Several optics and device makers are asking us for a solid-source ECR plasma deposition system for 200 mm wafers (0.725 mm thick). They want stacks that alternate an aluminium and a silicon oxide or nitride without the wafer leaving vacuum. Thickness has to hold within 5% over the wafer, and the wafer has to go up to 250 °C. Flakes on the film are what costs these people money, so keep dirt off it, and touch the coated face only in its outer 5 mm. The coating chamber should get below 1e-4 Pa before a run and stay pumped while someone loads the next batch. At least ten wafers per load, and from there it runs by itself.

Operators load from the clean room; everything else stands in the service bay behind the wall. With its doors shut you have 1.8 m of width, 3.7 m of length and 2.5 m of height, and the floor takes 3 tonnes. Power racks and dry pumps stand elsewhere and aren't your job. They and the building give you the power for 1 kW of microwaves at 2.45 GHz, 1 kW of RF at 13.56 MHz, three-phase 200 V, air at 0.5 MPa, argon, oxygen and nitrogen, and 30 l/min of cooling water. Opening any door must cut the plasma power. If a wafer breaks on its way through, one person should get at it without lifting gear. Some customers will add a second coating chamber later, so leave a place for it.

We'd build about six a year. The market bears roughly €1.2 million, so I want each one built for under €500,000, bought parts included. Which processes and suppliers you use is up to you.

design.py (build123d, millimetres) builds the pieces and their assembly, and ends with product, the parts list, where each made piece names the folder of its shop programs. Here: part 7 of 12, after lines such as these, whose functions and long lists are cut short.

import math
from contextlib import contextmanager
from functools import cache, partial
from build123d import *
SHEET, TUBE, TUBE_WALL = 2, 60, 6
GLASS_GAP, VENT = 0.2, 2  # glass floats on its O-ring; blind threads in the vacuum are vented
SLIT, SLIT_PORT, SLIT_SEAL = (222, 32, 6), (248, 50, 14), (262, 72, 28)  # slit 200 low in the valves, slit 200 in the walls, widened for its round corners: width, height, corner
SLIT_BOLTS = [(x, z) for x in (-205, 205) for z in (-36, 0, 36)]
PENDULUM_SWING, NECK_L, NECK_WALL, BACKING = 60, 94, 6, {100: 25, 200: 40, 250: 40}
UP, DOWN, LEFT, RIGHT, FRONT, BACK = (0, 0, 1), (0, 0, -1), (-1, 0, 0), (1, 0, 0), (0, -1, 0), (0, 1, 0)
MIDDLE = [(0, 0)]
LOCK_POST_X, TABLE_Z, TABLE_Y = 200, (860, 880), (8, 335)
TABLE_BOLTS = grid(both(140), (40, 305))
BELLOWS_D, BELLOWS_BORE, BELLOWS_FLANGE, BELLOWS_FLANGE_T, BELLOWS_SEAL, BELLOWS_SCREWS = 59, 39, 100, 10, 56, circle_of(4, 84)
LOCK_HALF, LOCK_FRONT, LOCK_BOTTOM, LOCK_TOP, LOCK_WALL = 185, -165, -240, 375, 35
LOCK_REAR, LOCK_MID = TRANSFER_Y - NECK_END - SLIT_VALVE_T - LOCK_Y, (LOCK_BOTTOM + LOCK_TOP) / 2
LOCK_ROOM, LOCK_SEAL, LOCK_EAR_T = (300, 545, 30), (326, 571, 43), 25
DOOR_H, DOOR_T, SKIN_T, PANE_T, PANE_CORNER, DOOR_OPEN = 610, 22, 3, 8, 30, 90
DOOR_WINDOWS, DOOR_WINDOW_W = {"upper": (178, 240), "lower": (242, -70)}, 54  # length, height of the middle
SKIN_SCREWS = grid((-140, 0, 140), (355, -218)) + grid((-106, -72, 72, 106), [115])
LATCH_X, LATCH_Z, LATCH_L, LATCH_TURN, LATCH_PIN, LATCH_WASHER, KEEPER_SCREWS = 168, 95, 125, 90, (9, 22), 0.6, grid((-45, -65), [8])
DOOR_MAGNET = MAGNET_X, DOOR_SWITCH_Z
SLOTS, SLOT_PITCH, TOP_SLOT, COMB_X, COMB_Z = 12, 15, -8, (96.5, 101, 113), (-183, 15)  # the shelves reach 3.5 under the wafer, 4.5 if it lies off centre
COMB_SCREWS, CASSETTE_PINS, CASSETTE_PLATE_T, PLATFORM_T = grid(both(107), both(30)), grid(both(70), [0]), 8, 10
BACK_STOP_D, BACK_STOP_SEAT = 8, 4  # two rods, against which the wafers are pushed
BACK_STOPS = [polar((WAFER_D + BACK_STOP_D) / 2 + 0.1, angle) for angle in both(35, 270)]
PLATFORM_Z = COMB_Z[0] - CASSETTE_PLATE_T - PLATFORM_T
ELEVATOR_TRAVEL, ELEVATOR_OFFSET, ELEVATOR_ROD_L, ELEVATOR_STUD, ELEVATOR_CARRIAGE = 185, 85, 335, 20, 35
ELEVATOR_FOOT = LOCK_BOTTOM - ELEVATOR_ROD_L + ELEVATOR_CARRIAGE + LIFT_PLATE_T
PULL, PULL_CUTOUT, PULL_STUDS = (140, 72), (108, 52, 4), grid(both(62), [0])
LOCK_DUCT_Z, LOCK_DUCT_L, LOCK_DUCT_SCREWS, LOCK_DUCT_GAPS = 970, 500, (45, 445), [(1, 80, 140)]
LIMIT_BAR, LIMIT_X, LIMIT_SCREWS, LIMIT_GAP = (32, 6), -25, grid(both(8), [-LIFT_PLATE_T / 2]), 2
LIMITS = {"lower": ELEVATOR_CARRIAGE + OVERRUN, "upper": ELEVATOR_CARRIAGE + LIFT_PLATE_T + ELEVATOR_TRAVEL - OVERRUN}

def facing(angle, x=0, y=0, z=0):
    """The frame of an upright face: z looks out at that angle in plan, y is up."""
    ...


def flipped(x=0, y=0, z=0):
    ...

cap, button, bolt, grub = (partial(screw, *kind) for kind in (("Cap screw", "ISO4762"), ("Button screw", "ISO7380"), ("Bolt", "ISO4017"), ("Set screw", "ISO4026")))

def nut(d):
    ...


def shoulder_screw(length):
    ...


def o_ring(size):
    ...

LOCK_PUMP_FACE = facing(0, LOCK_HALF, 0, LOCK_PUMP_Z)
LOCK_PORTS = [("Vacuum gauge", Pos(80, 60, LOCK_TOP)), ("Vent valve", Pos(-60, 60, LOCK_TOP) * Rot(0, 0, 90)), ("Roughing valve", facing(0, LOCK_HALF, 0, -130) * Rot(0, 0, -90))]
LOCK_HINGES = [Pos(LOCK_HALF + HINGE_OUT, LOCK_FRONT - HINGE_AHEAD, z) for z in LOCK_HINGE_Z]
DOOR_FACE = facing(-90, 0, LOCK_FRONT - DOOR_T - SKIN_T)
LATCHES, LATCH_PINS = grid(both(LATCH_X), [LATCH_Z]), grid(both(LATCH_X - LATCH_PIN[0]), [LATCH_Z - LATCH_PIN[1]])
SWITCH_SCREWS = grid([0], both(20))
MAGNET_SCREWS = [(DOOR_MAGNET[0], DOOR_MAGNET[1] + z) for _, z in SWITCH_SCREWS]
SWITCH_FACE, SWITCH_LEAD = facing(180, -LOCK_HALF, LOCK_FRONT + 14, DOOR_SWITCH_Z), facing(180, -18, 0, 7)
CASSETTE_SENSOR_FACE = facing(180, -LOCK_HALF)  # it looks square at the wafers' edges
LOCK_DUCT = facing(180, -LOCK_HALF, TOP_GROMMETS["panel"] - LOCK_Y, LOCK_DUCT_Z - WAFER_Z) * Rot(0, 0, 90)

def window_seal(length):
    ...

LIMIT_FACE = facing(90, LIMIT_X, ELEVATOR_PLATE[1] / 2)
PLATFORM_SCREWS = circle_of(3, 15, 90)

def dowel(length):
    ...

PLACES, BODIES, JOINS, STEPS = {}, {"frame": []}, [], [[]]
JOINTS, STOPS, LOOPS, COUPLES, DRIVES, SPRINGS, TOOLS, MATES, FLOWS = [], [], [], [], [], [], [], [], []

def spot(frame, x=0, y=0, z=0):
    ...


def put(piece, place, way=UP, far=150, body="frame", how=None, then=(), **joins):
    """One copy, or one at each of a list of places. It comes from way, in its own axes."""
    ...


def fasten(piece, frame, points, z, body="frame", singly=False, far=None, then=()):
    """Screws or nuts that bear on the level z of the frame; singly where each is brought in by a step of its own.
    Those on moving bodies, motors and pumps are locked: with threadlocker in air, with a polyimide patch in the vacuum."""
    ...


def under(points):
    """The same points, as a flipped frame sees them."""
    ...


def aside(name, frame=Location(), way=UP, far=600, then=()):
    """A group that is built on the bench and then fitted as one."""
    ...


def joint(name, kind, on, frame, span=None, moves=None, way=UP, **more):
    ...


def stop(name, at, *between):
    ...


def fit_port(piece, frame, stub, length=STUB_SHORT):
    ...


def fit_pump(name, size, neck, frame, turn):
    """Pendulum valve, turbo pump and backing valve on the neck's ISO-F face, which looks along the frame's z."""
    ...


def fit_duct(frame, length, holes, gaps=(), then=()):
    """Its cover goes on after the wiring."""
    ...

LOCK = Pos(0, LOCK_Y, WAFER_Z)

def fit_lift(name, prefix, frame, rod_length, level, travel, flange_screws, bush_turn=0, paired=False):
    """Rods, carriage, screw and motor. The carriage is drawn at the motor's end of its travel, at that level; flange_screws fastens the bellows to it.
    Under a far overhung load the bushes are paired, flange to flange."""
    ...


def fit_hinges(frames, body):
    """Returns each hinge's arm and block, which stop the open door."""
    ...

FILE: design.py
def fit_lock():
    underside, foot = LOCK * flipped(z=LOCK_BOTTOM), LOCK * Pos(0, 0, ELEVATOR_FOOT)
    with aside("load lock", far=1050):
        chamber = put("Lock chamber", LOCK)
        neck = put("Lock pump neck", LOCK * LOCK_PUMP_FACE, weld=chamber)
        stubs = [put("Port stub", LOCK * frame, far=30, weld=chamber) for _, frame in LOCK_PORTS]
        put(o_ring(SLIT_SEAL), LOCK * facing(90, 0, LOCK_REAR), far=20)
        put(o_ring(BELLOWS_SEAL), underside, far=20)
        with aside("elevator bellows", way=DOWN, far=80):
            base = put("Elevator foot", foot, body="elevator")
            put("Elevator shaft", foot, far=30, body="elevator", weld=base)
            bellows = put("Elevator bellows", foot * Pos(0, 0, BELLOWS_FLANGE_T), far=330)
            put("Bellows flange", underside, DOWN, 80, weld=bellows)
        fasten(cap(5, 20), underside, BELLOWS_SCREWS, BELLOWS_FLANGE_T)
        SPRINGS.append({"copy": bellows, "from": ["elevator", spot(foot, z=BELLOWS_FLANGE_T)], "to": ["frame", spot(underside, z=BELLOWS_FLANGE_T)]})
        fit_lift("elevator", "Elevator", LOCK * Pos(0, ELEVATOR_OFFSET, LOCK_BOTTOM - ELEVATOR_ROD_L), ELEVATOR_ROD_L, ELEVATOR_CARRIAGE, ELEVATOR_TRAVEL,
                 lambda: fasten(cap(5, 20), foot, BELLOWS_SCREWS, BELLOWS_FLANGE_T, "elevator"))
        bar = PLACES["Elevator plate"][0] * LIMIT_FACE
        put("Limit bar", bar, far=40)
        fasten(cap(4, 12), bar, LIMIT_SCREWS, LIMIT_BAR[1])
        put("Limit sensor", [bar * Pos(0, z, LIMIT_BAR[1]) for z in LIMITS.values()], far=50)
        table = LOCK * Pos(0, 0, PLATFORM_Z)
        with aside("platform", way=FRONT, far=260):
            platform = put("Platform", table, body="elevator")
            put(dowel(20), [table * Pos(*p) for p in CASSETTE_PINS], far=20, body="elevator", press=platform)
        fasten(cap(4, 12), table, PLATFORM_SCREWS, PLATFORM_T - 4.5, "elevator", far=18, then=[(0, -300, 0)])
        fit_pump("lock pump gate", 100, neck, LOCK * LOCK_PUMP_FACE * Pos(0, 0, NECK_L), -90)
    fasten(cap(8, 90), LOCK * facing(-90, 0, LOCK_REAR), SLIT_BOLTS, LOCK_EAR_T)
    fasten(cap(8, 35), flipped(z=TABLE_Z[0]), under(TABLE_BOLTS), 0)
    with aside("cassette", far=15, then=[(0, -300, 0)]):
        ends = LOCK * Pos(0, 0, COMB_Z[0]) * Rot(0, 180, 0), LOCK * Pos(0, 0, COMB_Z[1])
        put("Cassette plate", ends[0], body="elevator", rests=platform)
        combs = put("Cassette comb", [LOCK, LOCK * Rot(0, 0, 180)], far=20, body="elevator")
        put("Back stop", [LOCK * Pos(*p, COMB_Z[0] - BACK_STOP_SEAT) for p in BACK_STOPS], far=20, body="elevator")
        put("Cassette plate", ends[1], far=20, body="elevator")
        for end in ends:
            fasten(cap(4, 12), end, COMB_SCREWS, CASSETTE_PLATE_T - 4.5, "elevator")
        put("Wafer", LOCK * Pos(0, 0, TOP_SLOT - SLOT_PITCH), BACK, 200, "elevator", rests=combs)
    TOOLS.append({"on": platform, "at": spot(table, z=PLATFORM_T), "payload_kg": 4})
    for (piece, frame), stub in zip(LOCK_PORTS, stubs):
        fit_port(piece, LOCK * frame, stub)

    face, body = LOCK * DOOR_FACE, "lock door"
    put(o_ring(LOCK_SEAL), LOCK * facing(-90, 0, LOCK_FRONT, LOCK_MID), far=20)
    with aside("lock door", face, far=100):
        door = put("Lock door", face, body=body)
        for which, (length, z) in DOOR_WINDOWS.items():
            put(o_ring(window_seal(length)), face * Pos(0, z, -SKIN_T - PANE_T - GLASS_GAP), far=30, body=body)
            put(f"{which.capitalize()} door pane", face * Pos(0, z, -SKIN_T - PANE_T), far=30, body=body)
        put("Door skin", face, far=20, body=body)
        fasten(button(4, 10), face, SKIN_SCREWS, 0, body)
        pins = put(dowel(20), [face * Pos(*p, -12) for p in LATCH_PINS], far=20, body=body, press=door)
        put("Door magnet", face * Pos(*DOOR_MAGNET), far=20, body=body)
        fasten(cap(4, 20), face, MAGNET_SCREWS, 9.5, body)
    hinges = [LOCK * frame for frame in LOCK_HINGES]
    pairs = fit_hinges(hinges, body)
    stop(body, DOOR_OPEN, *pairs[-1])
    stop(body, 0, door, chamber)
    for frame, (moving, _) in zip(hinges, pairs):
        put("Hinge buffer", frame * Pos(2, -12), FRONT, 20, body, glue=moving)
    joint(body, "hinge", "frame", hinges[0], (0, DOOR_OPEN), after={"left latch": LATCH_TURN, "right latch": LATCH_TURN})
    for side, hand, at, pin in zip((-1, 1), ("Left", "Right"), LATCHES, pins):
        frame, name = face * Pos(*at), f"{hand.lower()} latch"
        catch = put(f"{hand} keeper", frame, (side, 0, 0), 30)
        fasten(cap(6, 20), frame * Rot(0, 90 * side, 0), [(-side * w, v) for w, v in KEEPER_SCREWS], LOCK_HALF - LATCH_X + 9)
        washer = put("Wave washer", frame, far=40, body=body)
        lever = put(f"{hand} latch", frame, body=name, way=(-side, 0, 0), far=20, then=[(0, -50, 0)])
        fasten(shoulder_screw(30), frame, MIDDLE, 0, body)
        joint(name, "hinge", body, frame * Pos(0, 0, 15), (0, LATCH_TURN), way=(0, 0, -side), holds_by=[washer, lever])
        stop(name, 0, lever, catch)
        stop(name, LATCH_TURN, lever, pin)
    put("Door switch", LOCK * SWITCH_FACE, far=30)
    fasten(cap(4, 20), LOCK * SWITCH_FACE, SWITCH_SCREWS, 14)
    put("Wafer sensor", LOCK * CASSETTE_SENSOR_FACE, far=50)  # it maps the wafers' edges as the cassette passes
    fit_duct(LOCK * LOCK_DUCT, LOCK_DUCT_L, LOCK_DUCT_SCREWS, LOCK_DUCT_GAPS)


def fit_pull(frame, body="frame", t=SHEET):
    put("Recessed pull", frame, far=40, body=body)
    fasten(nut(4), frame * flipped(), PULL_STUDS, t, body)
